We supply camera drones to a large toy company that reopens the price every year. Its customers, mostly children of eight and up and their parents, want a small folding quadcopter with a camera. It should go in a coat pocket, fly in the living room or on a calm day outside, and show its picture live on a phone. Grown-up hobby machines are too big and too costly for them, and toys that don't fold get broken in the bag.

The camera is aimed before take-off. A child must be able to change the battery without tools. It charges from a 5 V USB supply through the micro-USB B lead that the toy company already packs. The company's blade guards must fit. At each rotor they need two hexagonal sockets, 2.0 mm across flats and 5.4 mm apart, centred 3.9 mm outboard of the rotor axis.

Children will force the arms, land badly and stop the rotors with their fingers. Rooms may be humid and between 0 and 40 °C. Rain is excluded. The toy must pass EN IEC 62115 for electric toys.

| Need | Target or limit |
|---|---|
| Yearly volume | 300,000 |
| Works cost | €13 in the first year, then 3% less each year |
| Folded size, rotors fitted | 100 × 80 × 50 mm at most |
| Mass ready to fly | 85 g at most |
| Flight time | 0.16 h (nearly 10 minutes) |
| Mean power in flight | 13.3 W at 3.7 V |
| Camera aim | level to at least 70° down |
| Hand forcing an arm against its stop | 11 N at the rotor axis |
| Skidding landing on one foot | 7 N along the arm |
| Charging time | 2 h at most |

---

**Lifting 85 g on 13.3 W**

Power settles the rotor first. At the mass limit each rotor lifts 0.21 N. The ideal hovering power, T^1.5/√(2ρA) for each rotor, adds up to 5.0 W with four 55 mm propellers and 3.3 W with four 84 mm ones. I reckon that only a quarter of the electrical power arrives as that ideal figure. The small propellers would then need 20 W and the large ones 13 W. So I take 84 mm, and the aircraft must come out well under 85 g to leave something for radio and camera.

Brushless motors would last longer, but each needs six transistors where a brushed one needs one. At this price I choose four 7 × 16 mm coreless brushed motors. A rotor hovers at 8,600 rpm on 1.5 mN·m. The motor gives 0.69 mN·m per ampere above 0.1 A, so direct drive would take 1.5/0.69 + 0.1 = 2.3 A each. With a 9-tooth pinion and a 33-tooth crown gear (3.67 to 1, about 82% efficient) it takes 0.8 A.

Full throttle is 10,800 rpm. Torque grows with speed squared, to 2.4 mN·m. The drive gives 2.0 continuously and 2.9 at the controller's limit of 1.5 A, so full throttle is for short bursts.

The crown gear turns the drive through a right angle, and the motor can lie inside the arm. The gear goes under the pinion, because the guard sockets reach into the space above. Pinion and gear are moulded in PA6 and acetal. The rotor shaft is 1.5 mm stainless steel, headed, knurled and ground, in two bought bronze bushes. Its collar carries the thrust, 0.32 N at most, into the upper bush.

**Folding without a collision**

From hinge to tip the arms measure 61.9 mm at the front and 59.4 mm at the rear. Folded end to end at one height they would need 121 mm, and I have 100. So they fold past each other at two heights, the rear ones first.

The step between them follows from the pieces. A rear rotor's cap stands 13.0 mm above its arm's middle, and the front hinge's lower ear reaches 4.6 mm below the front arm's middle. That makes 17.6 mm. I use 18 mm, which leaves 0.4 mm between cap and ear.

Rigid rotors would still stick out. Laid lengthwise, they would make the folded aircraft about 143 mm long, so each blade hinges on a 2 mm pin and lies along its arm. Spinning opens it. The blades are polypropylene, which bends when it hits something. Open, the front and rear rotor axes are 90.4 mm apart lengthwise, which leaves 6 mm between the discs.

**Arms for careless hands**

A hand pushing 11 N at the front rotor puts 11 × 52 = 572 N·mm on the hinge. Each arm root therefore turns on a 3.6 mm post held between two ears, and moulded blocks stop it at both ends. The root is only 5 mm high and has a slit for the motor leads, so its top is 1.8 mm thick and its flanks 1.9 mm, against about 1 mm along the arm.

A spring tongue on the arm cover drops into a groove in the lower ear. I expect a hold of about 25 mN·m, far above the rotor's 2.9 mN·m of reaction.

The front covers carry the legs. At 7 N, 1 mm above the floor, the top of the leg sees 7 × 23.7 = 166 N·mm. The cover's sole bears on the rim of the rotor housing, and a fourth screw at the tip keeps the landing out of the bush.

**Shells, battery and camera**

At 300,000 a year every shell is injection moulded ABS, with walls near 1 mm and half a degree to one degree of draft. The parts are split so that simple two-plate moulds make them. An arm is open below, for instance, and its cover closes it. The light band is milky polycarbonate, and one side piece serves both flanks.

A bare cell behind a door is cheaper, but a child would handle a soft pouch. I weld the cell into a closed module that slides out at the tail, with its own charger. The fuse and protection switch that it also needs aren't in the model yet, and must go on the charge board before release. The 680 mAh cell measures 49 × 18 × 9.1 mm and has 1.2 mm above it to swell. To make room for it, the module's floor lies only 0.4 mm above the video board's shield can. Charging at 0.44 A makes (5 − 3.7) × 0.44 = 0.6 W of heat, as much as I want in a closed case. The module connects through two tinned brass blades.

The camera is aimed only before take-off, so a tilt motor earns nothing. The pod turns on two cheeks, with squeezed O-rings for friction and a key at each pin that limits the travel to 80°.

**Leads, assembly and repair**

Two 0.6 mm leads run from each motor along the arm, up into the ear, round the hinge post and through the wall to a plug rated 2 A. Folding frees 6.5 mm of lead. At the front it bows under the top shell. At the rear it stays behind shields that keep it off the battery. A flat flex joins camera and video board, with a loop for the tilt.

Each arm is built complete. The hub is pressed on while the shaft's foot can still be backed, and then the cover, blades and cap follow. The rear arms are trapped between body and belly cover. Flight board, front arms and light band go on from above, and four screws from below close the top shell. The body's shells are screwed, so a front arm can be replaced by taking off the top shell and pulling its plug. For a rear arm, the flight board and belly cover must come off too.

**Against the brief**

- Folded size: met, 88 × 68 × 43 mm over the parked blades.
- Mass: adding up the pieces gives about 76 g, of which the cell is 12 g × 680/600 = 13.6 g. That meets 85 g; to be weighed. The hovering sums cover it, as they reckon with 4 × 0.32 N / 1.6 = 0.8 N, or 82 g.
- Flight time: not shown yet. The sum only just reaches 0.16 h, on an assumed 85%, and a cold or aged cell gives less. With 85% of the cell used, hovering lasts 0.58 Ah / 2.9 A = 0.20 h, and at the full 13.3 W it is 0.58 Ah / 3.6 A = 0.16 h, with next to nothing in hand. A 600 mAh cell would be lighter, but it would last only 0.51 Ah / 3.6 A = 0.14 h, about 8.5 minutes. The release waits for a flight timed with the 680 mAh cell. If that falls short, the aircraft must draw less or get a larger cell.
- Mean power: to be tested. In hovering, motors, video and electronics draw about 2.9 A from the cell, which is 10.7 W. That is less than the motors' own currents add up to, because the controller switches them on and off rapidly. Climbing and steering take more.
- Camera aim: met, level to 80° down.
- Forced arm: to be tested. I estimate that the root yields at about 14 N.
- Landing: to be tested.
- Charging: 0.68/0.44 = 1.5 h, plus the final taper; to be tested against 2 h.
- USB lead and guard sockets: met, with a micro-USB B socket, and hexagons 2.0 mm across flats, 5.4 mm apart and 3.9 mm outboard of the rotor axis.
- Battery change: no tools; the latch should let go at about 5 N, to be tested.
- Live picture: a bought 720p camera and Wi-Fi board; to be tested.
- EN IEC 62115: to be tested, once the battery's fuse and protection switch are in. The controller is to stop all motors within 50 ms when a rotor is blocked.
- Heat and humidity: to be tested, above all the pinion's grip. I estimate 3.5 mN·m for the loosest one. That covers the 1.0 at the current limit, but not quite the 3.7 of a motor stalled without it. So the pinion's bore, now allowed up to 0.025 mm over nominal, needs a tighter upper limit.
- Cost: not costed, so neither the €13 nor the yearly 3% is shown; both have to be worked out before release. Brushed motors, two-plate moulds, the hand-set camera and the shared side diffuser serve it.

Two other weak spots remain. Lift falls with the battery, from about 1.6 times the weight when full to an estimated 1.2 times at landing. If test flights show poor steering there, it must land above the present 3.5 V, which costs flight time, or become lighter. And the rotor's end play is only 0.15 mm, which asks for gauging in production.

design.py (build123d, millimetres) builds the pieces and their assembly, and ends with product, the parts list, where each made piece names the folder of its shop programs. Part 1 of 3:

FILE: design.py
"""Folding mini camera quadcopter. x points to the nose, y to its left side, z up."""

import functools
from math import acos, copysign, cos, degrees, hypot, pi, radians, sin, tan

from build123d import *


# ---- Mouldings and screws
WALL = 1.0
RIB = 1.1
DRAFT = 1.0
DEEP_DRAFT = 0.6
PLAY = 0.1
EDGE_R = 0.35  # on the outer edges of the top shell and the arms
SCREW, PILOT, CLEAR, HEAD_ROOM = 1.4, 1.1, 1.5, 2.9  # body screws
SMALL_SCREW, SMALL_PILOT, SMALL_CLEAR, SMALL_HEAD_ROOM = 1.2, 0.95, 1.3, 2.5  # arm, hub and camera screws
PILOT_FLARE = 0.04  # a drafted pilot is this much wider at its mouth
BOSS_D = 3.2
CRUSH, CRUSH_ROOM = 0.045, 0.04  # how far a crush rib stands into what it holds, and the room between the ribs
RING_BORE, RING_CORD, RING_SQUEEZE = 4.0, 1.0, 0.2  # O-rings with silicone grease give the arm and camera hinges their friction

# ---- Light band: the plane between body and top shell falls toward the nose
BAND_Z, BAND_TILT, BAND_H = 27.2, 1.7, 5.0
BAND = Location((0, 0, BAND_Z), (0, BAND_TILT, 0))
LEDGE_H = 8.2
DIFFUSER_T = 1.1
SIDE_BAND = (-33.7, 11.8)
NOSE_BAND_X = 27.9
PEG_D, PEG_Y = 1.2, 11.3
SIDE_PEG_PITCH = 16.0
NOSE_PEGS = [(31.0, PEG_Y), (38.0, PEG_Y)]
TAIL_PEGS = [(-35.6, 8.5)]

# ---- Top shell
HALF_W, TAIL_X, NOSE_X, NOTCH_X, NOTCH_Y = 13.8, -37.5, 45.7, 41.1, 7.8
SHOULDER_X, PRONG_Y = 40.6, 9.9
PLAN = [(TAIL_X, HALF_W), (SHOULDER_X, HALF_W), (NOSE_X, PRONG_Y), (NOSE_X, NOTCH_Y), (NOTCH_X, NOTCH_Y)]
ROOF_X, ROOF_Z, ROOF_R = -19.0, 41.3, 320.0
CREASE_Y, FACET = 7.4, 18.0
CANOPY_Y, CANOPY_X, CANOPY_CORNER, COVE_R = 10.5, (8.8, 15.4), 2.4, 1.2
POST_Z, POST_X, POST_Y = 23.8, (-42.4, -40.3, -34.0), (11.6, 15.4)
SCOOP_X, SCOOP_HALF, SCOOP_Z, SCOOP_FALL = 28.2, 4.9, 36.8, 5.2
DISH_X, DISH_HALF, DISH_Z = 30.2, 3.6, 36.0
KEY_X, KEY_R, KEY_SLOT, KEY_NECK, KEY_ROOT_X = -3.9, 4.1, 0.5, 2.4, 1.9
SYMBOL_R, SYMBOL_LINE, SYMBOL_DEPTH = 2.6, 0.5, 0.25

# ---- Arms: hinge, length to the rotor axis, heading when open, height of the middle
PIVOT_Y = 18.4
FRONT_X, FRONT_ARM, FRONT_HEADING, FRONT_Z, FRONT_FOLD = 20.0, 52.0, 61.0, 30.1, 115.0
REAR_X, REAR_ARM, REAR_HEADING, REAR_Z, REAR_FOLD = -22.7, 49.5, 117.0, 12.1, 113.0
ARM_W, ARM_H, ROOT_H, ARM_WALL, ARM_SIDE, ROOT_WALL = 9.4, 9.1, 5.0, 1.0, 1.1, 1.8
STEP_X, STEP_SKEW, STEP_RUN = 12.6, 14.0, 1.0
ROOT_SIDE, ROOT_SIDE_X = 1.9, (3.8, 14.5)  # thicker flanks where the root is low
PIVOT_D, SPIGOT_H, SLEEVE_D, COLLAR_D, HEAD_DEPTH = 3.6, 2.2, 6.0, 5.0, 1.2
SHOULDER_ANGLE, CURL_ANGLE = -56.0, 136.0  # between these the root is cut back to its sleeve, for the stop
EAR_Y, EAR_BASE, EAR_TIP, EAR_CORNER, EAR_BEVEL = 23.0, 7.7, 3.7, 1.4, 0.8
UPPER_EAR_H, LOWER_EAR_H = 2.9, 1.9
FORK_TOP, FORK_LOW = ROOT_H / 2, ROOT_H / 2 + 2 * PLAY  # an O-ring under the sleeve holds the root against the upper ear
RING_SEAT_Z = RING_CORD - RING_SQUEEZE - FORK_LOW
DETENT_X, DETENT_DEPTH = (3.4, 4.5), 0.35
TONGUE_X, TONGUE_T, TONGUE_TIP = 12.8, 1.7, (4.75, 1.4)  # fulcrum, thickness, narrow end
ARM_SCREW_X = 16.4
WIRE_SLOT, WIRE_SLIT_X = (0.3, 3.3, 2.6, 3.45), (2.1, 3.3)  # in the root's top, under the ear, and the slit in the flank by which the leads are laid in
POCKET_H, POCKET_X, CHANNEL_X = 1.6, (-4.2, 1.4), (-3.4, 0.8)  # in the upper ears
# Places along an arm, measured back from the rotor axis
GROOVE_BACK, VENT_BACK, VENT_PITCH, VENTS, VENT_SIZE = 30.7, 14.1, 2.2, 5, (0.8, 5.8)
WINDOW_BACK, WINDOW_SIZE = 10.5, (2.9, 6.9)
LUG_BACK, LUG_Y, LUG_D, LUG_SEAT_D, LUG_Z, LUG_SINK = 6.1, 5.2, 2.8, 3.9, (-2.7, 1.8), 0.9  # the seats are wider by the wall round a sunk head
POD_R, POD_SHOULDER, POD_TOP, POD_CAP_R = 7.0, 3.1, 5.1, 5.7
TIP = [(3.0, 5.0), (5.3, 5.0), (9.9, 1.4)]
TIP_BOTTOM, TIP_TOP = -3.8, 2.7
GUARD_SOCKET, GUARD_AF = (3.9, 2.7), 2.0
TIP_SCREW_X, SOLE_R = 7.5, 6.8  # a landing goes through the tip screw and the rim of the pod
LEG_TOP, LEG_FOOT = (-2.4, 3.4, 3.1), (-1.8, 0.8, 2.2)  # inner edge, outer face, half width

# ---- Drive: 716 coreless motor, pinion and crown gear
MOTOR_D, MOTOR_L, MOTOR_BACK, MOTOR_SHAFT_D, MOTOR_SHAFT_L = 7.0, 16.0, 8.6, 0.8, 4.5
CRADLES = (12.8, 24.0)
MODULE, PINION_TEETH, CROWN_TEETH, SHIFT, BACKLASH, TIP_ROOM = 0.3, 9, 33, 0.3, 0.12, 0.18
PINION_R = MODULE * PINION_TEETH / 2
PINION_TIP, PINION_ROOT = PINION_R + MODULE * (1 + SHIFT), 0.95
PINION_BACK, PINION_W, PINION_HUB_D, PINION_HUB_L = 6.2, 2.0, 3.6, 1.5
CROWN_SECTIONS = [(4.8, 1.12), (5.25, 1.18), (5.7, 1.25)]  # radius, and the depth of the tooth's tip under the motor's axis
CROWN_R, CROWN_ROOT, CROWN_WEB, CROWN_HUB_D = CROWN_SECTIONS[-1][0], PINION_TIP + TIP_ROOM, 0.85, 3.2
CROWN_HOLES, CROWN_HOLE_R, CROWN_HOLE_D, CROWN_END_Z = 5, 3.1, 2.0, -2.8
BUSH_D, BUSH_L, BUSH_FLANGE_D, BUSH_FLANGE_T, SEAT_RIB_R = 3.0, 1.5, 3.8, 0.3, 0.3
BUSH_Z, LOWER_BUSH_Z, BUSH_PROUD = 2.7, -3.0, 0.05  # the flanges' faces, toward the gear; the upper bush stands proud of its seat, for the hub to run on
PLAY_UP, PLAY_DOWN = 0.02, 0.13  # the rotor's end play on the upper bush; the teeth run free from 0.07 above to 0.3 below their place
SHAFT_D, JOURNAL_D, SHAFT_END_D = 1.5, 1.46, 1.3
SHAFT_Z = (-4.3, BUSH_Z + BUSH_L + PLAY_DOWN, 8.5)  # foot, shoulder, top
THRUST_D, THRUST_Z, GEAR_SEAT_Z = 2.6, (2.2, BUSH_Z - PLAY_UP), -2.5  # the shaft's collar, and the lower end of its knurl
MOTOR_PRESS, PINION_PRESS, GEAR_PRESS, HUB_PRESS = 0.08, 0.05, 0.04, 0.02  # gear and hub sit on diamond knurls, whose crests stand 0.06 higher
PINION_BORE_BAND = [-0.035, 0.025]  # the bore is gauged to this, so that it always grips the motor's smooth shaft
SOLE_Z, FLOOR_T = -5.4, 1.2

# ---- Rotor, heights above the middle of its arm
HUB_SIZE, HUB_NECK_D, HUB_PLATE_Z, CAP_Z, HUB_BOSS_Z, HUB_SEAT_Z = (15.6, 5.7), 4.0, (7.6, 8.8), (11.4, 13.0), 10.6, 11.8
HUB_END_D, HUB_SPIGOT_D, HUB_SPIGOT_Z, HUB_SCREW_L = 3.6, 2.6, 11.1, 3
BLADE_PIN_X, BLADE_PIN_D, BLADE_ROOT_R, BLADE_ROOT_H = 5.0, 2.0, 2.4, 2.4
BLADE_PLAN = [(1.0, 2.1), (3.4, 2.2), (6.0, 3.4), (36.5, 1.3), (36.8, -5.3), (11.7, -8.4), (3.6, -2.1), (1.0, -2.1)]
# Sections: place along the blade, leading edge (y, z), trailing edge (y, z), camber, thickness
BLADE_SECTIONS = [(0.5, (3.9, 1.8), (-4.5, 0.3), 0.3, 1.3), (11.7, (3.9, 1.8), (-9.0, -2.1), 0.9, 1.05), (38.0, (1.9, 1.9), (-6.0, 0.0), 0.5, 0.85)]
BLADE_EDGE = 0.5
BLADE_FOLD = (-118.5, 118.5)

# ---- Body and belly cover
SEAM_Z = REAR_Z - FORK_LOW
BODY_FRONT_X, BAY_HALF = 27.3, 12.2
BODY_TAIL = [(TAIL_X, POST_Z), (-35.7, 12.0), (-33.8, SEAM_Z)]
PANELS = [(-31.2, -13.8, 15.3, 13.2), (-14.5, 11.8, 14.0, 13.6)]  # from x, to x, foot, y at the foot
BULKHEAD_Z = 19.0
# Rows of the belly: height, tail, front, half width
BELLY_ROWS = [(SEAM_Z, -33.8, BODY_FRONT_X, 13.6), (7.3, -32.4, 27.2, 13.55), (5.9, -31.0, 19.0, 13.5), (3.6, -27.0, 11.0, 9.8)]
BELLY_SCREWS = [(24.3, 9.8)]
TAIL_SCREWS = [(-29.5, 6.6)]
RAIL_X, RAIL_Y, RAIL_RAMP = (7.0, 20.0), (9.2, 10.3), (2.4, 0.9)
SHIELD_X, SHIELD_Y, LEDGE_T = (-32.1, -17.5), (10.5, 11.6), 1.4  # the walls between the battery and the rear leads
FOOT_AT, FOOT_SIZE = (-13.0, 6.2), (6.0, 2.2)
BELLY_VENTS, BELLY_VENT_SIZE = (-9.0, 2.8, 6), (10.0, 1.2)  # first, pitch, count
GUIDE_RIBS = ((TAIL_X - 1, SHIELD_X[0] - 0.2, 0), (SHIELD_X[1] + 0.2, -16.1, 0), (11.0, 12.2, 3.0))  # from x, to x, length of the ramp behind it
DECK_WINDOWS, DECK_WINDOW_HALF = ((-26.4, -7.2), (0.0, 8.8), (13.2, 21.2)), 8.8
WIRE_NOTCH_X, WIRE_NOTCH_Y = (-24.0, SHIELD_X[1]), BAY_HALF  # notches in the rear window, wide enough for a plug and flush with the wall that the leads rise along
LATCH_X, LATCH_HALF, LATCH_NOSE_HALF, LATCH_DEPTH, LATCH_LIFT = -19.0, 5.0, 1.5, 0.9, 5.5  # a tongue of the roof that clicks into the battery's lid
LATCH_LAND, LATCH_HOLD, LATCH_LEAD = 0.5, 60.0, 30.0  # its nose: flat, and the slopes that hold and that lead in

# ---- Camera
CAMERA_X, CAMERA_Z, CAMERA_TILT = 35.5, 15.6, 80.0
BARREL_R, BARREL_HALF = 6.5, 9.9
SNOUT_SIZE, SNOUT_X, FACE_SIZE = (17.6, 10.4), 7.1, (15.4, 8.2)
LENS_Y, LENS_D, SENSOR_SIZE = 3.0, 4.8, 6.0
FACE_RIM_W, FACE_RIM_H, BEZEL_D = 0.6, 0.25, 6.4
CAMERA_SCREW_Y, FLEX_Z, FLEX_SLOT = -4.0, -2.8, (7.0, 1.4)
CHEEK_R, CHEEK_FACE_R, CHEEK_Y = 4.8, 3.4, (10.1, 12.4, 14.2)
CHEEK_SCREW, CHEEK_BOSS_D, CHEEK_BLOCK_H, CHEEK_SEAT_H = (29.6, 12.3), 4.5, 3.0, 1.2
TRUNNION_D, TRUNNION_Y, STOP_KEY_R, STOP_KEY_W = 2.8, (7.4, 8.5), 2.4, 1.3
CAMERA_RING_Y = 9.25

# ---- Battery module
BATTERY_X, BATTERY_HALF, BATTERY_Z, BATTERY_RAKE = (-37.3, 22.6), 10.5, (10.4, 25.3), 5.3
CASE_WALL, CASE_LEAD_IN = 0.9, 1.0
CASE_RIM, CASE_FLOOR = BATTERY_Z[1] - CASE_WALL, BATTERY_Z[0] + CASE_WALL
GRIP_X, GRIP_HALF, GRIP_H = (-32.9, -31.6), 6.5, 4.2  # the hook under the tail that a fingertip pulls
CELL_SIZE, CELL_X, CELL_Z, CELL_SWELL = (49.0, 18.0, 9.1), -35.0, CASE_FLOOR, 1.2
CELL_STOP_X, CELL_STOP_H, CUSHION_SIZE = (15.2, 16.2), 5.2, (12.0, 5.0, 1.5)
THERMISTOR_AT, THERMISTOR_SIZE, THERMISTOR_PADS = (-13.0, -1.2), (4.0, 2.4, 0.9), [(-1.6, -0.4), (-1.6, -2.0)]
LID_RIBS = (-30.0, -7.0)
CHARGER_AT = (4.6, 4.6)
CHARGE_X, CHARGE_HALF, CHARGE_Z = (-3.0, 21.4), 9.1, 22.1
CHARGE_PEGS = [(15.6, 7.6)]
CELL_PAD_X, CELL_PAD_Y = 15.4, 2.4
CHARGE_LAMP = (18.6, 6.6)
PORT_X, SOCKET_Y, SOCKET_SIZE, USB_Y, USB_SIZE = 22.3, -4.6, (5.4, 7.4, 4.0), 4.4, (5.0, 7.5, 2.5)
CONTACT_PITCH, CONTACT_T, CONTACT_W, CONTACT_X, CONTACT_REACH = 4.0, 0.5, 2.2, 25.1, 18.4
CONTACT_Z = CHARGE_Z - SOCKET_SIZE[2] / 2
CONTACTS = [(CONTACT_X, SOCKET_Y + side * CONTACT_PITCH / 2) for side in (1, -1)]

# ---- Boards
BOARD_T, BOARD_CORNER = 0.8, 1.0
FLIGHT_X, FLIGHT_HALF, FLIGHT_Z = (-33.6, 39.0), 10.0, 30.0
BOARD_HOLE, PEG_HOLE, CONTACT_HOLE = 1.6, 1.3, 1.3
BOARD_SCREW = (29.0, 4.0)
BOARD_RESTS = [(-5.0, 4.0), (11.0, 0.0)]
SWITCH_X, SWITCH_SIZE, SWITCH_KEY_H, SWITCH_TRAVEL = -6.0, (2.8, 4.2, 1.4), 0.5, 0.25  # C&K KMR2
BAROMETER_AT, FOAM_SIZE, FOAM_CORNER, FOAM_WINDOW = (-5.0, 6.4), (5.4, 5.8, 1.2), 0.8, (2.6, 3.0)
PLUG_PITCH, SOCKET_H, PLUG_TOP = 1.25, 4.2, 5.2  # Molex PicoBlade
MOTOR_SOCKETS = [(10.0, 6.6), (10.0, -6.6), (-23.0, 6.6), (-23.0, -6.6)]
VIDEO_SOCKET = (-3.6, -6.2)
VIDEO_X, VIDEO_HALF, VIDEO_Z = (-16.0, 19.0), 8.5, 7.4
VIDEO_SCREWS = [(-13.2, 2.8), (8.5, -5.5)]
WIRE_D = 0.6

ROTOR_HEADINGS = (-33.0, 30.0, 24.5, -27.5)


# ======================================================================== sketches
def both(points):
    """Points of the left side, and their twins on the right."""
    return [(x, side * y) for x, y in points for side in (1, -1)]


def closed(half):
    """An outline from its left half."""
    return [*half, *[(x, -y) for x, y in reversed(half)]]


def pair(outline):
    """An outline on the left side, and its twin on the right."""
    return outline, [(x, -y) for x, y in outline]


def box(x0, x1, y0, y1):
    return [(x0, y0), (x1, y0), (x1, y1), (x0, y1)]


def polar(r, angle):
    return r * cos(radians(angle)), r * sin(radians(angle))


def sense(outline):
    """1 for an outline that runs anticlockwise, else -1."""
    return 1 if sum(a[0] * b[1] - b[0] * a[1] for a, b in zip(outline, outline[1:] + outline[:1])) > 0 else -1


def inset(outline, by):
    """The outline with every side moved inward."""
    ring = zip(outline[-1:] + outline[:-1], outline, outline[1:] + outline[:1])
    normal = lambda a, b: Vector(a[1] - b[1], b[0] - a[0]).normalized() * sense(outline)
    corners = [Vector(b) + (normal(a, b) + normal(b, c)) * (by / (1 + normal(a, b).dot(normal(b, c)))) for a, b, c in ring]
    return [(p.X, p.Y) for p in corners]


def level(z, down=False):
    return Plane((0, 0, z), (1, 0, 0), (0, 0, -1 if down else 1))


def band_plane(h=0.0):
    return Plane(BAND).offset(h)


def band_z(x, h=0.0):
    return BAND_Z + h - x * tan(radians(BAND_TILT))


def roof_z(x):
    return ROOF_Z - (x - ROOF_X) ** 2 / (2 * ROOF_R)


def drawn(plane, *outlines, r=0.0):
    with BuildSketch(plane) as s:
        for outline in outlines:
            Polygon(*outline[::sense(outline)], align=None)
        if r:
            fillet(s.vertices(), r)
    return s.sketch


def plan(z, *outlines, r=0.0, down=False):
    """Outlines (x, y) at a height, facing up or down."""
    return drawn(level(z, down), *[[(x, -y if down else y) for x, y in outline] for outline in outlines], r=r)


def side_view(y, *outlines, r=0.0):
    """Outlines (x, z) at y, facing the right side."""
    return drawn(Plane.XZ.offset(-y), *outlines, r=r)


def drafted(z, height, *outlines, angle=DEEP_DRAFT):
    """Prisms that narrow away from z, upward or (with a negative height) downward, with sharp corners."""
    with BuildPart() as p:
        for outline in outlines:
            loft([plan(z, outline), plan(z + height, inset(outline, abs(height) * tan(radians(angle))))], ruled=True)
    return p.part


def circles(plane, centres, d):
    with BuildSketch(plane) as s:
        with Locations(*centres):
            Circle(d / 2)
    return s.sketch


def discs(z, centres, d, down=False):
    return circles(level(z, down), [(x, -y if down else y) for x, y in centres], d)


def row(first, pitch, count):
    """Evenly spaced centres along x."""
    return [(first + k * pitch, 0) for k in range(count)]


def oblong(plane, size, centres=((0, 0),), turn=0):
    with BuildSketch(plane) as s:
        with Locations(*centres):
            SlotOverall(*size, rotation=turn)
    return s.sketch


def bush_seat(z, x, down=False):
    """A bore with three round crush ribs, which alone touch the bush."""
    with BuildSketch(level(z, down)) as s:
        with Locations((x, 0)):
            Circle(BUSH_D / 2 + CRUSH_ROOM)
            with PolarLocations(BUSH_D / 2 - CRUSH + SEAT_RIB_R, 3):
                Circle(SEAT_RIB_R, mode=Mode.SUBTRACT)
    return s.sketch


# ======================================================================== hinge ears
def ear_plan(x, z, inner_y, down=False):
    """Both ears of one pair of arms; they reach into the wall as far as inner_y."""
    half = [(x - EAR_BASE, inner_y), (x - EAR_BASE, HALF_W), (x - EAR_TIP, EAR_Y), (x + EAR_TIP, EAR_Y), (x + EAR_BASE, HALF_W), (x + EAR_BASE, inner_y)]
    with BuildSketch(level(z, down)) as s:
        for outline in pair(half):
            Polygon(*outline[::sense(outline)], align=None)
        fillet([v for v in s.vertices() if abs(v.Y) > PIVOT_Y], EAR_CORNER)
    return s.sketch


def from_pivot(x, points):
    """Points (u, v) measured from a left hinge, u toward the side on which its arm opens."""
    return [(x + copysign(1, x) * u, PIVOT_Y + v) for u, v in points]


def wire_channels(x):
    """Where the leads pass from the ears' pockets through the wall."""
    return pair(from_pivot(x, box(*CHANNEL_X, BAY_HALF - 1.5 - PIVOT_Y, HALF_W + 1 - PIVOT_Y)))


def upper_ears(x, z, inner_y):
    """Bevelled ears over the arms at height z; in a pocket under each, the motor's leads wind round the hinge post."""
    pivots, under = both([(x, PIVOT_Y)]), z + FORK_TOP
    inner, outer = HALF_W + 0.2 - PIVOT_Y, EAR_Y - 0.9 - PIVOT_Y
    pocket = from_pivot(x, [(POCKET_X[1], inner), (POCKET_X[1], outer), (0.7 - EAR_TIP, outer), (POCKET_X[0], 0.8), (POCKET_X[0], inner)])
    with BuildPart() as p:
        extrude(ear_plan(x, under, inner_y), UPPER_EAR_H - EAR_BEVEL)
        extrude(ear_plan(x, under + UPPER_EAR_H - EAR_BEVEL, inner_y), EAR_BEVEL, taper=45)
        extrude(plan(under, *pair(pocket), r=0.4), POCKET_H, mode=Mode.SUBTRACT)
        extrude(discs(under, pivots, COLLAR_D), POCKET_H)
        tip, r = z - FORK_LOW + SPIGOT_H, PIVOT_D / 2
        narrow = r - (under - tip) * tan(radians(DRAFT))
        for _, y in pivots:
            revolve(side_view(y, [(x, tip), (x + r - 0.3, tip), (x + narrow, tip + 0.3), (x + r, under), (x, under)]), Axis((x, y, 0), (0, 0, 1)))
        extrude(discs(tip, pivots, PILOT + PILOT_FLARE), 3.7, taper=DEEP_DRAFT, mode=Mode.SUBTRACT)
    return p.part


def detent_grooves(x, z, headings):
    """Radial vee grooves in the lower ears, one for the open and one for the folded arm."""
    depth = DETENT_DEPTH + 0.05
    with BuildPart() as p:
        for side in (1, -1):
            for heading in headings:
                across = Plane((x, side * PIVOT_Y, z), (*polar(1, side * heading + 90), 0), (*polar(1, side * heading), 0))
                extrude(drawn(across.offset(DETENT_X[0] - 0.25), [(0, -depth), (depth + 0.3, 0.3), (-depth - 0.3, 0.3)]), 3.5)
    return p.part


def lower_ears(x, z, inner_y, headings):
    """Plates under the arms at height z, with spigot, detent grooves and screw seat."""
    pivots, top = both([(x, PIVOT_Y)]), z - FORK_LOW
    with BuildPart() as p:
        extrude(ear_plan(x, top, inner_y, down=True), LOWER_EAR_H)
        add(detent_grooves(x, top, headings), mode=Mode.SUBTRACT)
        extrude(discs(top, pivots, PIVOT_D), SPIGOT_H)
        chamfer(p.edges().group_by(Axis.Z)[-1], 0.3)
        extrude(discs(top, pivots, RING_BORE), RING_CORD / 2)  # centres the O-ring
        extrude(discs(top - LOWER_EAR_H, pivots, HEAD_ROOM), HEAD_DEPTH, mode=Mode.SUBTRACT)
        extrude(discs(top - LOWER_EAR_H, pivots, CLEAR), ROOT_H, mode=Mode.SUBTRACT)
    return p.part


def stop_walls(x, heading, fold):
    """Outlines of the blocks that the root's shoulder meets when open, and its flank when folded, on both sides."""
    opened = heading if x > 0 else 180 - heading
    face, wall, inner = opened + SHOULDER_ANGLE + 0.2, HALF_W - PIVOT_Y, BAY_HALF - PIVOT_Y
    slant = (EAR_BASE - EAR_TIP) / (EAR_Y - HALF_W)
    toe = polar((EAR_BASE + wall * slant) / (cos(radians(face)) + slant * sin(radians(face))), face)
    nose = [polar(SLEEVE_D / 2 + 0.25, face - step) for step in (0, 20, 40)]
    heel = polar(ARM_W / 2 + 0.25, opened + fold + CURL_ANGLE + 4)
    flank = [tuple(Vector(along, ARM_W / 2 - 0.02).rotate(Axis.Z, opened + fold))[:2] for along in (5.4, 7.1)]
    open_stop = [(heel[0], inner), (EAR_BASE, inner), (EAR_BASE, wall), toe, *nose, heel]
    fold_stop = [(-EAR_BASE, inner), (-5.7, inner), *flank, (-EAR_BASE, wall)]
    return [*pair(from_pivot(x, open_stop)), *pair(from_pivot(x, fold_stop))]


# ======================================================================== top shell
def roof(by=0.0):
    """All that lies under the arched, faceted roof."""
    top, reach = ROOF_Z - by, HALF_W + 3
    crease = CREASE_Y - by * tan(radians(FACET / 2))
    eaves = top - (reach - crease) * tan(radians(FACET))
    arch = Axis((ROOF_X, 0, ROOF_Z - ROOF_R), (0, 1, 0))
    with BuildPart() as p:
        section = drawn(Plane.YZ.offset(ROOF_X), [(-reach, 20), (reach, 20), (reach, eaves), (crease, top), (-crease, top), (-reach, eaves)])
        revolve(section.rotate(arch, -5), arch, 19)
    return p.part


def brim(shape):
    """The edges between a shape's upward faces and its upright ones."""
    upright = {e for f in shape.faces() if abs(f.normal_at().Z) < 0.2 for e in f.edges()}
    return [e for f in shape.faces() if f.normal_at().Z > 0.9 for e in f.edges() if e in upright]


def canopy(by=0.0):
    """The top shell's outer form, or with a wall taken off, its room."""
    flank = [(TAIL_X - 3, CANOPY_Y - CANOPY_CORNER - 4), (TAIL_X + CANOPY_CORNER, CANOPY_Y), (CANOPY_X[0], CANOPY_Y), (2 * CANOPY_X[1] - CANOPY_X[0], 2 * HALF_W - CANOPY_Y),
             (2 * CANOPY_X[1] - CANOPY_X[0], 20), (TAIL_X - 3, 20)]
    with BuildPart() as p:
        add(drafted(band_z(NOSE_X, BAND_H) - 1, 13, inset(closed(PLAN), by), angle=DRAFT))
        add(roof(by), mode=Mode.INTERSECT)
        for outline in pair(flank):
            with BuildPart(mode=Mode.SUBTRACT) as step:
                loft([drawn(band_plane(LEDGE_H - by), inset(outline, -by)), drawn(band_plane(LEDGE_H + 8), inset(outline, -by - 0.5))], ruled=True)
                fillet([e for e in step.faces().sort_by(Axis.Z)[0].edges() if abs(e.center().Y) < HALF_W + 1 and e.center().X > TAIL_X - 3], COVE_R + by)
        if not by:
            fillet([e for e in brim(p.part) if e.center().Z > band_z(e.center().X, LEDGE_H + COVE_R) or e.center().X > FRONT_X], EDGE_R)
    return p.part


def key_slot(z):
    """The C-shaped slot that frees the power key."""
    with BuildSketch(level(z)) as s:
        for r, neck, mode in ((KEY_R, KEY_NECK, Mode.ADD), (KEY_R - KEY_SLOT, KEY_NECK - KEY_SLOT, Mode.SUBTRACT)):
            with Locations((KEY_X, 0)):
                Circle(r, mode=mode)
                Rectangle(KEY_ROOT_X - KEY_X, 2 * neck, align=(Align.MIN, Align.CENTER), mode=mode)
    return s.sketch


def key_symbol(z):
    """The groove in the key that the finger feels for."""
    with BuildSketch(level(z)) as s:
        with Locations((KEY_X, 0)):
            Circle(SYMBOL_R)
            Circle(SYMBOL_R - SYMBOL_LINE, mode=Mode.SUBTRACT)
            Rectangle(SYMBOL_R + 1, 2.2, align=(Align.MIN, Align.CENTER), mode=Mode.SUBTRACT)
        with Locations((KEY_X + 1.6, 0)):
            SlotOverall(3.7, SYMBOL_LINE)
    return s.sketch


def under_scoop(by):
    """The ceiling under the nose's scoop, as (x, z)."""
    return [(SCOOP_X - by - 3, SCOOP_Z + 3.3), (SCOOP_X + 1.2 - by, DISH_Z - by), (NOSE_X, DISH_Z - by - 0.4), (NOSE_X, SCOOP_Z + 3.3)]


def make_top_shell():
    post = [(POST_X[0], POST_Y[0]), (POST_X[2], POST_Y[0]), (POST_X[2], HALF_W + 0.1), (POST_X[1], POST_Y[1]), (POST_X[0], POST_Y[1])]
    scoop_floor = Plane(Location((SCOOP_X, 0, SCOOP_Z), (0, SCOOP_FALL, 0)))
    scoop = closed([(0, SCOOP_HALF), (18, SCOOP_HALF + 2.4)])
    dish = closed([(DISH_X, DISH_HALF), (NOTCH_X + 2, DISH_HALF + 1.8)])
    board_top = FLIGHT_Z + BOARD_T
    with BuildPart() as room:
        add(canopy(WALL))
        extrude(side_view(CREASE_Y, under_scoop(1.1)), 2 * CREASE_Y, mode=Mode.SUBTRACT)
    with BuildPart() as posts:
        for outline in pair(post):
            loft([plan(POST_Z, outline, r=0.6), plan(POST_Z + 15, inset(outline, 0.17), r=0.43)], ruled=True)
        split(bisect_by=band_plane(LEDGE_H), keep=Keep.BOTTOM)
        fillet([e for e in brim(posts.part) if e.center().X < TAIL_X - 1 or abs(e.center().Y) > HALF_W], EDGE_R)
        under_rim = closed([(TAIL_X - 0.1, POST_Y[0] + 0.3), (POST_X[2] - 0.1, POST_Y[0] + 0.3), (POST_X[2] - 0.1, 17), (POST_X[2] + 2, 17)])
        loft([plan(POST_Z, inset(under_rim, -0.12)), plan(band_z(TAIL_X, BAND_H) + 0.5, under_rim)], ruled=True, mode=Mode.SUBTRACT)
        extrude(plan(POST_Z, *pair(box(POST_X[0] + 1.1, TAIL_X - 0.6, POST_Y[0] + 1.1, POST_Y[1] - 1.4))), 7, taper=DRAFT, mode=Mode.SUBTRACT)
    with BuildPart() as p:
        add(canopy())
        split(bisect_by=band_plane(BAND_H), keep=Keep.TOP)
        extrude(plan(FRONT_Z + FORK_TOP, *pair(box(FRONT_X - EAR_BASE - PLAY, FRONT_X + EAR_BASE + PLAY, BAY_HALF - 1, HALF_W + 1)), down=True), 4, mode=Mode.SUBTRACT)
        add(upper_ears(FRONT_X, FRONT_Z, BAY_HALF - 1))
        add(room.part, mode=Mode.SUBTRACT)
        add(posts.part)
        extrude(plan(FRONT_Z + FORK_TOP, *wire_channels(FRONT_X)), POCKET_H, mode=Mode.SUBTRACT)
        # Bosses that clamp the board's tail, and the stem of the power key
        for centres, d, z in ((both(TAIL_SCREWS), BOSS_D, board_top), ([(SWITCH_X, 0)], 1.6, board_top + SWITCH_SIZE[2] + SWITCH_KEY_H + 2 * PLAY)):
            top = roof_z(centres[0][0]) - 0.6 * WALL
            extrude(discs(top, centres, d + 0.3, down=True), top - z, taper=DRAFT)
        extrude(discs(board_top, both(TAIL_SCREWS), PILOT), 5, mode=Mode.SUBTRACT)
        # Scoop in the nose, with its inner dish
        loft([drawn(scoop_floor, scoop, r=2.0), drawn(scoop_floor.offset(2), inset(scoop, -2.0), r=4.0)], ruled=True, mode=Mode.SUBTRACT)
        loft([plan(DISH_Z, dish, r=1.4), plan(DISH_Z + 1, inset(dish, -0.8), r=2.2)], ruled=True, mode=Mode.SUBTRACT)
        # Power key
        extrude(key_slot(ROOF_Z - 2.5), 3, mode=Mode.SUBTRACT)
        extrude(key_symbol(roof_z(KEY_X) - SYMBOL_DEPTH), 1, mode=Mode.SUBTRACT)
    return p.part


# ======================================================================== body
def side_panels(reach=HALF_W + 1):
    """The shallow panels in both flanks."""
    with BuildPart() as p:
        for x0, x1, z, y in PANELS:
            add(drafted(z, 16, *pair(box(x0, x1, y, reach)), angle=-DEEP_DRAFT))
    return p.part


def post_notches(z=POST_Z - PLAY):
    with BuildPart() as p:
        for outline in pair(box(POST_X[0] - 20, POST_X[2] - 0.1, POST_Y[0] - 0.1, HALF_W + 20)):
            loft([plan(z, outline), plan(z + 6, inset(outline, -0.1))], ruled=True)
    return p.part


def diffuser_pegs():
    middle = sum(SIDE_BAND) / 2
    return both([*[(middle + k * SIDE_PEG_PITCH, PEG_Y) for k in (-1, 0, 1)], *NOSE_PEGS, *TAIL_PEGS])


def latch_nose(top):
    """The latch's nose as (x, z), from its flat up to a height."""
    low, back = BATTERY_Z[1] - LATCH_DEPTH, LATCH_X - LATCH_LAND
    return [(back - (top - low) / tan(radians(LATCH_LEAD)), top), (back, low), (LATCH_X, low), (LATCH_X + (top - low) / tan(radians(LATCH_HOLD)), top)]


LATCH_RAMP = latch_nose(BATTERY_Z[1] + 0.4)
LATCH_SPAN = (LATCH_RAMP[0][0], DECK_WINDOWS[0][1])  # tip and root


def deck_windows():
    """Cooling windows in the roof of the bay; the rear one is notched for the leads, and leaves the latch's tongue standing."""
    (rear, root), (x0, x1) = DECK_WINDOWS[0], WIRE_NOTCH_X
    half = [(rear, DECK_WINDOW_HALF), (x0, DECK_WINDOW_HALF), (x0, WIRE_NOTCH_Y), (x1, WIRE_NOTCH_Y), (x1, DECK_WINDOW_HALF), (root, DECK_WINDOW_HALF), (root, LATCH_HALF), (LATCH_SPAN[0], LATCH_HALF)]
    with BuildPart() as p:
        extrude(plan(BATTERY_Z[1], closed(half), r=1.0), 4)
        extrude(plan(BATTERY_Z[1], *[box(*span, -DECK_WINDOW_HALF, DECK_WINDOW_HALF) for span in DECK_WINDOWS[1:]], r=1.5), 4)
    return p.part


def make_body():
    top = band_z(TAIL_X) + 0.5
    nose_z = POST_Z - PLAY
    seat_z = band_z(TAIL_SCREWS[0][0]) - WALL - 0.2
    with BuildPart() as bay:
        # Battery bay, open below and at the tail
        extrude(plan(SEAM_Z, box(TAIL_X - 5, BODY_FRONT_X - 0.9, -BAY_HALF - 0.2, BAY_HALF + 0.2)), 20, taper=DEEP_DRAFT)
        extrude(plan(nose_z, inset(closed([(BODY_FRONT_X + 0.1 - WALL, HALF_W), *PLAN[1:]]), WALL)), 4)
        extrude(plan(nose_z, box(NOTCH_X - 2, NOSE_X, -NOTCH_Y - 0.05, NOTCH_Y + 0.05)), 4)
        split(bisect_by=band_plane(-WALL), keep=Keep.BOTTOM)
        # Guide ribs, tail lip, screw posts and screw seats
        for x0, x1, ramp in GUIDE_RIBS:
            face = BATTERY_HALF + 0.15
            rib = [(x0 - ramp * (HALF_W - face) / (BAY_HALF - face), HALF_W), (x0, face), (x1, face), (x1, HALF_W)]
            add(drafted(top, SEAM_Z - top - 1, *pair(rib)), mode=Mode.SUBTRACT)
        extrude(plan(BATTERY_Z[1] + 0.2, box(TAIL_X - 1, TAIL_X + 1.1, -HALF_W, HALF_W)), 3, mode=Mode.SUBTRACT)
        x, y = BELLY_SCREWS[0]
        extrude(plan(top, *pair(box(BATTERY_X[1] - 0.1, BODY_FRONT_X + 0.2, y - BOSS_D / 2 - 0.2, HALF_W)), down=True), top - SEAM_Z + 1, taper=DEEP_DRAFT, mode=Mode.SUBTRACT)
        extrude(discs(seat_z, both(TAIL_SCREWS), BOSS_D + 0.4), 2, mode=Mode.SUBTRACT)
    with BuildPart() as p:
        add(drafted(top, SEAM_Z - top, closed(PLAN)))
        split(bisect_by=band_plane(), keep=Keep.BOTTOM)
        # Raked tail, the space under the nose and the seat of the belly's bulkhead
        extrude(side_view(20, [(TAIL_X - 2, POST_Z), *BODY_TAIL, (TAIL_X - 2, SEAM_Z)],
                          [(BODY_FRONT_X - 1.3, SEAM_Z), (BODY_FRONT_X - 1.1, BULKHEAD_Z + PLAY), (BODY_FRONT_X, BULKHEAD_Z + PLAY), (BODY_FRONT_X + 0.1, nose_z), (NOSE_X + 1, nose_z), (NOSE_X + 1, SEAM_Z)]), 40, mode=Mode.SUBTRACT)
        add(side_panels(), mode=Mode.SUBTRACT)
        add(post_notches(), mode=Mode.SUBTRACT)
        # Hinges: the rear arms hang under their ears, the front arms lie on theirs
        add(upper_ears(REAR_X, REAR_Z, BAY_HALF - 1))
        add(drafted(REAR_Z + FORK_TOP, -FORK_TOP - FORK_LOW, *stop_walls(REAR_X, REAR_HEADING, REAR_FOLD)))
        add(bay.part, mode=Mode.SUBTRACT)
        add(lower_ears(FRONT_X, FRONT_Z, BAY_HALF, (FRONT_HEADING, FRONT_HEADING + FRONT_FOLD)))
        add(drafted(FRONT_Z - FORK_LOW, FORK_TOP + FORK_LOW, *stop_walls(FRONT_X, FRONT_HEADING, FRONT_FOLD)))
        # Cooling windows, pockets over the screw posts, ways for the leads and the contact blades, and peg holes
        add(deck_windows(), mode=Mode.SUBTRACT)
        extrude(plan(top, *pair(box(BATTERY_X[1] + 1.1, BODY_FRONT_X - 1.1, y - 0.7, BAY_HALF - 0.1)), down=True), top - BULKHEAD_Z - 1.2, taper=DRAFT, mode=Mode.SUBTRACT)
        extrude(plan(REAR_Z + FORK_TOP + POCKET_H, *wire_channels(REAR_X), down=True), FORK_TOP + FORK_LOW + POCKET_H, taper=-DEEP_DRAFT, mode=Mode.SUBTRACT)
        extrude(plan(BATTERY_Z[1] - 1, *[box(CONTACT_REACH, x + CONTACT_W / 2 + PLAY, y - 0.5, y + 0.5) for x, y in CONTACTS]), 4, mode=Mode.SUBTRACT)
        extrude(discs(band_z(NOSE_X) - 1.5, diffuser_pegs()[:-2], PEG_D + 0.2), 5, mode=Mode.SUBTRACT)
        extrude(discs(BATTERY_Z[1], both(TAIL_PEGS), PEG_D + 0.2), 5, mode=Mode.SUBTRACT)
        # The latch's nose lifts at 2.4 N, and lets the battery go at a pull of about 5 N
        root_z = band_z(LATCH_X) - WALL / 2
        extrude(side_view(LATCH_NOSE_HALF, [(LATCH_SPAN[0], root_z), LATCH_RAMP[0], *latch_nose(root_z)[1:]]), 2 * LATCH_NOSE_HALF)
        # Posts of the flight board, and screw holes
        for centres, d in (([*both(TAIL_SCREWS), BOARD_SCREW], BOSS_D), (BOARD_RESTS, 1.6)):
            for centre in centres:
                foot = band_z(centre[0]) - WALL / 2
                extrude(discs(foot, [centre], d + 0.1), FLIGHT_Z - foot, taper=DRAFT)
        extrude(discs(FLIGHT_Z, [BOARD_SCREW], PILOT, down=True), 3.7, mode=Mode.SUBTRACT)
        extrude(discs(seat_z, both(TAIL_SCREWS), CLEAR), 4, mode=Mode.SUBTRACT)
        extrude(discs(SEAM_Z, both(BELLY_SCREWS), PILOT + PILOT_FLARE), 5.6, taper=DEEP_DRAFT, mode=Mode.SUBTRACT)
    return p.part


def belly_form(by=0.0):
    """The belly's outer form, or with a wall taken off, its room."""
    rows = [(z + by * lift, box(x0 + by * 1.2, x1 - by * 1.2, by - half, half - by)) for (z, x0, x1, half), lift in zip(BELLY_ROWS, (0, 1.1, 0.9, 1))]
    with BuildPart() as p:
        loft([plan(z, outline) for z, outline in rows], ruled=True)
    return p.part


def cheek_block(z, down=False):
    """Outline of the brackets that carry the camera's cheeks."""
    x, y = CHEEK_SCREW
    with BuildSketch(level(z, down)) as s:
        for outline in pair(box(BODY_FRONT_X, x, CHEEK_Y[0] + 0.4, y + 1.2)):
            Polygon(*outline[::sense(outline)], align=None)
        with Locations(*both([CHEEK_SCREW])):
            Circle(CHEEK_BOSS_D / 2)
    return s.sketch


def ramped(x0, x1, low):
    """A rail from the side, as (x, z), with a ramp at its rear end."""
    top, (run, rise) = BATTERY_Z[0] - PLAY, RAIL_RAMP
    return [(x0, low), (x1, low), (x1, top), (x0 + run, top), (x0, top - rise)]


def finger_bay(more=0.0):
    """The opening under the battery's tail."""
    return inset(box(TAIL_X, SHIELD_X[1], -SHIELD_Y[0], SHIELD_Y[0]), -more)

def make_belly_cover():
    floor, half = BELLY_ROWS[-1][0], BELLY_ROWS[0][3]
    rail_z = BATTERY_Z[0] - PLAY
    lug_z = CAMERA_Z - CHEEK_BLOCK_H
    with BuildPart() as fittings:
        # Battery rails, the walls of the finger bay, video board posts and screw wells
        extrude(plan(floor, *pair(box(*RAIL_X, *RAIL_Y))), SEAM_Z - floor, taper=DEEP_DRAFT)
        extrude(plan(floor, box(SHIELD_X[0], SHIELD_X[1] + RIB + 0.1, -SHIELD_Y[1] - 0.07, SHIELD_Y[1] + 0.07)), SEAM_Z - floor, taper=DEEP_DRAFT)
        extrude(discs(floor, VIDEO_SCREWS, BOSS_D + 0.1), VIDEO_Z - floor, taper=DRAFT)
        x, y = BELLY_SCREWS[0]
        extrude(plan(floor, *pair(box(x - 2.4, BODY_FRONT_X, y - 2.4, half))), SEAM_Z - floor)
        add(belly_form(WALL / 2), mode=Mode.INTERSECT)
    with BuildPart() as shields:
        add(drafted(SEAM_Z, BAND_Z + 1 - SEAM_Z, *pair(box(*SHIELD_X, *SHIELD_Y)), angle=0.5))
        split(bisect_by=band_plane(-WALL - 2 * PLAY), keep=Keep.BOTTOM)
    with BuildPart() as p:
        add(belly_form())
        add(lower_ears(REAR_X, REAR_Z, BAY_HALF, (REAR_HEADING, REAR_HEADING - REAR_FOLD)))
        add(belly_form(WALL), mode=Mode.SUBTRACT)
        add(fittings.part)
        # Finger bay, the shields behind which the rear leads have room for their slack, and the battery's ledges and rails
        add(drafted(SEAM_Z, floor - SEAM_Z, finger_bay(), angle=-DEEP_DRAFT), mode=Mode.SUBTRACT)
        add(shields.part)
        for side in (1, -1):
            extrude(side_view(side * RAIL_Y[0], ramped(SHIELD_X[0] + PLAY, SHIELD_X[1] + RIB / 2, rail_z - LEDGE_T)), -side * (SHIELD_Y[0] + 0.3 - RAIL_Y[0]))
            extrude(side_view(side * (RAIL_Y[0] + PLAY), ramped(RAIL_X[0] + PLAY, RAIL_X[1] - PLAY, SEAM_Z - 0.5)), -side * (RAIL_Y[1] - RAIL_Y[0] - 2 * PLAY))
        # Bulkhead with the camera's brackets and a notch for its flex
        extrude(plan(SEAM_Z, box(BODY_FRONT_X - 1.2, BODY_FRONT_X, -half, half)), BULKHEAD_Z - SEAM_Z, taper=DEEP_DRAFT)
        extrude(cheek_block(lug_z), CAMERA_Z - lug_z)
        extrude(plan(lug_z, *pair(box(BODY_FRONT_X - 0.5, BODY_FRONT_X, CHEEK_Y[0] + 0.4, CHEEK_SCREW[1] + 1.2))), CAMERA_Z - lug_z)
        extrude(plan(BULKHEAD_Z, box(BODY_FRONT_X - 2, BODY_FRONT_X + 1, LENS_Y - 3.6, LENS_Y + 3.6), down=True), 7.5, taper=DRAFT, mode=Mode.SUBTRACT)
        extrude(discs(lug_z, both([CHEEK_SCREW]), SMALL_PILOT), CHEEK_BLOCK_H, mode=Mode.SUBTRACT)
        # Rear feet, vents and screw holes
        extrude(oblong(level(floor, down=True), FOOT_SIZE, both([FOOT_AT])), floor, taper=5)
        extrude(oblong(level(floor), BELLY_VENT_SIZE, row(*BELLY_VENTS), turn=90), WALL + 0.2, mode=Mode.SUBTRACT)
        extrude(discs(SEAM_Z - WALL, both(BELLY_SCREWS), HEAD_ROOM, down=True), 4, mode=Mode.SUBTRACT)
        extrude(discs(SEAM_Z, both(BELLY_SCREWS), CLEAR, down=True), 2, mode=Mode.SUBTRACT)
        extrude(discs(VIDEO_Z, VIDEO_SCREWS, PILOT, down=True), VIDEO_Z - floor, mode=Mode.SUBTRACT)
    return p.part


# ======================================================================== diffusers, drawn on the band's plane
def diffuser(wall, buttresses, pegs):
    """A milky wall with buttresses, whose pegs stand in the body's roof."""
    with BuildPart() as p:
        add(drafted(0, BAND_H, wall))
        add(drafted(0, BAND_H, *buttresses))
        extrude(discs(0, pegs, PEG_D, down=True), WALL - PLAY)
    return p.part


def make_side_diffuser():
    half, inner = (SIDE_BAND[1] - SIDE_BAND[0]) / 2, HALF_W - DIFFUSER_T
    pegs = [(k * SIDE_PEG_PITCH, PEG_Y) for k in (-1, 0, 1)]
    return diffuser(box(-half, half, inner, HALF_W), [box(x - 0.7, x + 0.7, y - 0.7, inner + 0.5) for x, y in pegs], pegs)


def make_nose_diffuser():
    outer = closed([(NOSE_BAND_X, HALF_W), *[(x - PLAY, y) for x, y in PLAN[1:]]])
    inner = [(NOSE_BAND_X, y) if k in (0, len(outer) - 1) else (x, y) for k, (x, y) in enumerate(inset(outer, DIFFUSER_T))]
    webs = [web for x, y in NOSE_PEGS for web in pair(box(x - 0.7, x + 0.7, y - 0.7, HALF_W - 0.5))]
    return diffuser(outer + inner[::-1], webs, both(NOSE_PEGS))


def make_tail_diffuser():
    webs = [box(TAIL_X + 0.5, x + 0.7, y - 0.7, y + 0.7) for x, y in both(TAIL_PEGS)]
    return diffuser(box(TAIL_X, TAIL_X + DIFFUSER_T, -POST_Y[0] + PLAY, POST_Y[0] - PLAY), webs, both(TAIL_PEGS))


# ======================================================================== arms: origin on the hinge, x along the arm
def tip_outline(length, by=0.0):
    return inset(closed([(length + x, y) for x, y in TIP]), by)


def lug_centres(length):
    return both([(length - LUG_BACK, LUG_Y)])


def pod_screws(length, leg):
    return lug_centres(length) + [(length + TIP_SCREW_X, 0)] * leg


def lug_plan(length, z, more=0.0):
    """The cover's screw lugs, which reach out through the arm's walls."""
    with BuildSketch(level(z)) as s:
        with Locations((length - LUG_BACK, 0)):
            SlotCenterToCenter(2 * LUG_Y, LUG_SEAT_D + 2 * more, rotation=90)
    return s.sketch


def arm_room(length, leg):
    """The hollow of an arm, with its sleeve, cradles and bosses left standing."""
    low, ceiling, width = -ARM_H / 2, ARM_H / 2 - ARM_WALL, ARM_W - 2 * ARM_SIDE
    tip_ceiling, hub_r = TIP_TOP - 1.3, BUSH_D / 2 + 1.7
    rear = length - MOTOR_BACK - MOTOR_L
    with BuildPart() as vault:
        revolve(side_view(0, [(length + x, z) for x, z in ((hub_r, 0), (POD_R - 1.1, 0), (POD_R - 1.15, POD_SHOULDER - 0.5), (POD_CAP_R - 1, POD_TOP - 1.1), (hub_r + 0.1, POD_TOP - 1.1))]), Axis((length, 0, 0), (0, 0, 1)))
        split(bisect_by=Plane.YZ.offset(length + 0.8), keep=Keep.BOTTOM)
    with BuildPart() as cradles:
        extrude(plan(0, *[box(length - back - RIB / 2, length - back + RIB / 2, -width, width) for back in CRADLES]), ARM_H / 2)
        extrude(circles(Plane.YZ, [(0, 0)], MOTOR_D - MOTOR_PRESS), length, mode=Mode.SUBTRACT)
    with BuildPart() as p:
        extrude(oblong(level(low), (length - 7.5 + width, width), [((length - 7.5) / 2, 0)]), ceiling - low, taper=DRAFT)
        extrude(plan(low, box(length - 9, length - 3.5, -width / 2, width / 2)), ceiling - low, taper=DRAFT)
        extrude(side_view(6, [(-6, ROOT_H / 2 - ROOT_WALL), (STEP_X + 1, ROOT_H / 2 - ROOT_WALL), (STEP_X + 2.3, ARM_H / 2), (-6, ARM_H / 2)]), 12, mode=Mode.SUBTRACT)
        extrude(discs(low, [(length, 0)], 2 * (POD_R - ARM_WALL)), tip_ceiling - low, taper=DRAFT)
        extrude(plan(low, tip_outline(length, ARM_WALL)), tip_ceiling - low, taper=DRAFT)
        add(vault.part)
        add(cradles.part, mode=Mode.SUBTRACT)
        # Hinge sleeve, the solid corner behind the stop's shoulder, thick flanks, screw boss, the fulcrum of the detent tongue and the motor's end stops
        extrude(discs(ceiling, [(0, 0)], SLEEVE_D, down=True), ARM_H, taper=DEEP_DRAFT, mode=Mode.SUBTRACT)
        flank, (corner_x, corner_y) = ARM_W / 2 - ROOT_SIDE, (TONGUE_TIP[0] - 0.15, TONGUE_TIP[1] + 0.15)
        solid = [(-width, -width), (ROOT_SIDE_X[1], -width), (ROOT_SIDE_X[1], -flank), (corner_x + flank - corner_y, -flank), (corner_x, -corner_y), (WIRE_SLOT[0] + 0.6, -corner_y), (WIRE_SLOT[0] + 0.6, width), (-width, width)]
        add(drafted(ceiling, -ARM_H, solid, box(*ROOT_SIDE_X, flank, width)), mode=Mode.SUBTRACT)
        extrude(discs(ceiling, [(ARM_SCREW_X, 0)], BOSS_D, down=True), ceiling - LUG_Z[0] - 0.4, taper=DRAFT, mode=Mode.SUBTRACT)
        extrude(plan(ceiling, box(TONGUE_X, ARM_SCREW_X, -0.7, 0.7), down=True), ceiling + ROOT_H / 2 - TONGUE_T, taper=DEEP_DRAFT, mode=Mode.SUBTRACT)
        if leg:
            extrude(plan(tip_ceiling, box(length + TIP_SCREW_X - 1.4, length + TIP[-1][0], -4, 4), down=True), tip_ceiling - LUG_Z[0], taper=DRAFT, mode=Mode.SUBTRACT)
        stops = [*pair(box(length - MOTOR_BACK + 0.05, length - MOTOR_BACK + 1.35, 2.2, width)), *pair(box(rear - 1.55, rear - 0.25, 2.4, width))]
        extrude(plan(ceiling, *stops, down=True), ceiling + 1.5, taper=DEEP_DRAFT, mode=Mode.SUBTRACT)
    return p.part


def root_steps():
    """What is cut from above and below to leave the root; the steps run askew."""
    skew = tan(radians(STEP_SKEW))
    x = STEP_X + 6 * skew
    with BuildPart() as p:
        for way in (1, -1):
            step = [(-9, way * ROOT_H / 2), (x - STEP_RUN, way * ROOT_H / 2), (x + STEP_RUN / 2, way * (ARM_H / 2 + 1)), (-9, way * (ARM_H / 2 + 1))]
            extrude(side_view(6, step), 12 * hypot(1, skew), dir=(-skew, -1, 0))
    return p.part


def stop_relief():
    """The sector of the root in which the body's stop block travels."""
    low, reach = -ROOT_H / 2, ARM_W
    with BuildPart() as p:
        add(drafted(low, ROOT_H, [(0, 0), polar(reach, CURL_ANGLE), (-reach, 0), (-reach, -reach), polar(reach, SHOULDER_ANGLE)], angle=-DEEP_DRAFT))
        extrude(discs(low, [(0, 0)], SLEEVE_D), ROOT_H, taper=DEEP_DRAFT, mode=Mode.SUBTRACT)
    return p.part


@functools.cache
def arm_shell(length, leg):
    """An arm that folds toward its own +y; over a leg, its tip takes a screw."""
    low, rotor = -ARM_H / 2, Axis((length, 0, 0), (0, 0, 1))
    pod = [(0, low), (POD_R, low), (POD_R - 0.13, POD_SHOULDER), (POD_CAP_R + 0.2, ARM_H / 2 - 0.1), (POD_CAP_R, POD_TOP - 0.3), (POD_CAP_R - 0.4, POD_TOP), (0, POD_TOP)]
    guard_seat = closed([(length + 1.9, 3.6), (length + 3.1, 4.8), (length + 9, 4.8)])
    with BuildPart() as p:
        extrude(oblong(level(low), (length + ARM_W, ARM_W), [(length / 2, 0)]), ARM_H, taper=DRAFT)
        fillet(p.edges().group_by(Axis.Z)[-1], EDGE_R)
        add(root_steps(), mode=Mode.SUBTRACT)
        add(stop_relief(), mode=Mode.SUBTRACT)
        revolve(side_view(0, [(length + x, z) for x, z in pod]), rotor)
        with BuildPart() as tip:
            extrude(plan(TIP_BOTTOM, tip_outline(length), r=0.6), TIP_TOP - TIP_BOTTOM, taper=DRAFT)
            fillet(tip.edges().group_by(Axis.Z)[-1], EDGE_R)
        # Seat and hexagon sockets for a blade guard
        loft([plan(TIP_TOP, guard_seat), plan(POD_TOP + 0.2, inset(guard_seat, -0.2))], ruled=True, mode=Mode.SUBTRACT)
        extrude(discs(TIP_TOP, [(length, 0)], HUB_NECK_D + 2.2), POD_TOP - TIP_TOP, taper=3)
        # Screw bosses beside the pod
        for x, y in lug_centres(length):
            revolve(side_view(y, [(x, LUG_Z[0]), (x + LUG_D / 2, LUG_Z[0]), (x + LUG_D / 2 - 0.07, LUG_Z[1] - 0.4), (x + LUG_D / 2 - 0.45, LUG_Z[1]), (x, LUG_Z[1])]), Axis((x, y, 0), (0, 0, 1)))
        add(arm_room(length, leg), mode=Mode.SUBTRACT)
        extrude(lug_plan(length, low, PLAY), LUG_Z[0] - low, mode=Mode.SUBTRACT)
        with BuildSketch(level(0)):
            with Locations(*both([(length + GUARD_SOCKET[0], GUARD_SOCKET[1])])):
                RegularPolygon(GUARD_AF / 2, 6, major_radius=False, rotation=30)
        extrude(amount=TIP_TOP + 0.5, mode=Mode.SUBTRACT)
        # Groove, vents and window
        with Locations((length - GROOVE_BACK, 0, ARM_H / 2)):
            Box(0.6, ARM_W + 1, 0.5, mode=Mode.SUBTRACT)
        with BuildSketch(level(ARM_H / 2 - ARM_WALL - 0.1)):
            with Locations(*row(length - VENT_BACK, -VENT_PITCH, VENTS)):
                RectangleRounded(*VENT_SIZE, 0.2)
            with Locations((length - WINDOW_BACK, 0)):
                RectangleRounded(*WINDOW_SIZE, 0.2)
        extrude(amount=2, mode=Mode.SUBTRACT)
        # Hinge bore with the O-ring's seat, wire slot, bush seat and pilot holes
        bore, ring = PIVOT_D / 2 + PLAY, RING_BORE / 2 + RING_CORD + 0.25
        revolve(side_view(0, [(0, -3), (ring, -3), (ring, RING_SEAT_Z), (bore, RING_SEAT_Z), (bore, ROOT_H / 2 - 0.2), (bore + 0.2, ROOT_H / 2), (0, 3)]), Axis.Z, mode=Mode.SUBTRACT)
        extrude(plan(ROOT_H / 2 - ROOT_WALL, box(*WIRE_SLOT), r=0.25), ROOT_WALL, mode=Mode.SUBTRACT)
        add(drafted(-ROOT_H / 2, ROOT_H, box(*WIRE_SLIT_X, WIRE_SLOT[3] - 0.3, ARM_W), angle=-DEEP_DRAFT), mode=Mode.SUBTRACT)
        seat_z, well_z, flange = BUSH_Z + BUSH_FLANGE_T, BUSH_Z + BUSH_L - BUSH_PROUD, BUSH_FLANGE_D / 2 + 0.2
        seat = [(0, 0), (flange + 0.05, 0), (flange, seat_z), (BUSH_D / 2 + 0.15, seat_z), (1.0, seat_z + 0.65), (1.0, well_z), (HUB_END_D / 2 + 0.2, well_z), (HUB_NECK_D / 2 + 0.2, POD_TOP), (0, POD_TOP)]
        revolve(side_view(0, [(length + x, z) for x, z in seat]), rotor, mode=Mode.SUBTRACT)
        extrude(bush_seat(seat_z, length), well_z - seat_z, mode=Mode.SUBTRACT)
        extrude(discs(low, pod_screws(length, leg), SMALL_PILOT), 5.4, mode=Mode.SUBTRACT)
        extrude(discs(low, [(ARM_SCREW_X, 0)], SMALL_PILOT), 6.0, mode=Mode.SUBTRACT)
    return p.part


def mirrored(shape):
    with BuildPart() as p:
        add(mirror(shape, Plane.XZ, mode=Mode.PRIVATE))
    return p.part


def make_front_left_arm():
    return arm_shell(FRONT_ARM, leg=True)


def make_front_right_arm():
    return mirrored(arm_shell(FRONT_ARM, leg=True))


def make_rear_left_arm():
    return mirrored(arm_shell(REAR_ARM, leg=False))


def make_rear_right_arm():
    return arm_shell(REAR_ARM, leg=False)


def cover_profile(length):
    """The cover seen from the side: the spring tongue in the root, a step, and the floor."""
    low, root, step = -ARM_H / 2, -ROOT_H / 2, STEP_X + 1
    return [(DETENT_X[0], root), (step - STEP_RUN, root), (step, low), (length - 4, low), (length - 4, low + ARM_WALL), (length - POD_R, low + FLOOR_T), (step + 1.5, low + FLOOR_T), (step - STEP_RUN + 1.3, root + TONGUE_T), (DETENT_X[0], root + TONGUE_T)]


def leg_section(length, sizes, z):
    inner, outer, half = sizes
    return plan(z, closed([(length + inner, half), (length + outer - 0.8, half), (length + outer, half - 0.8)]))
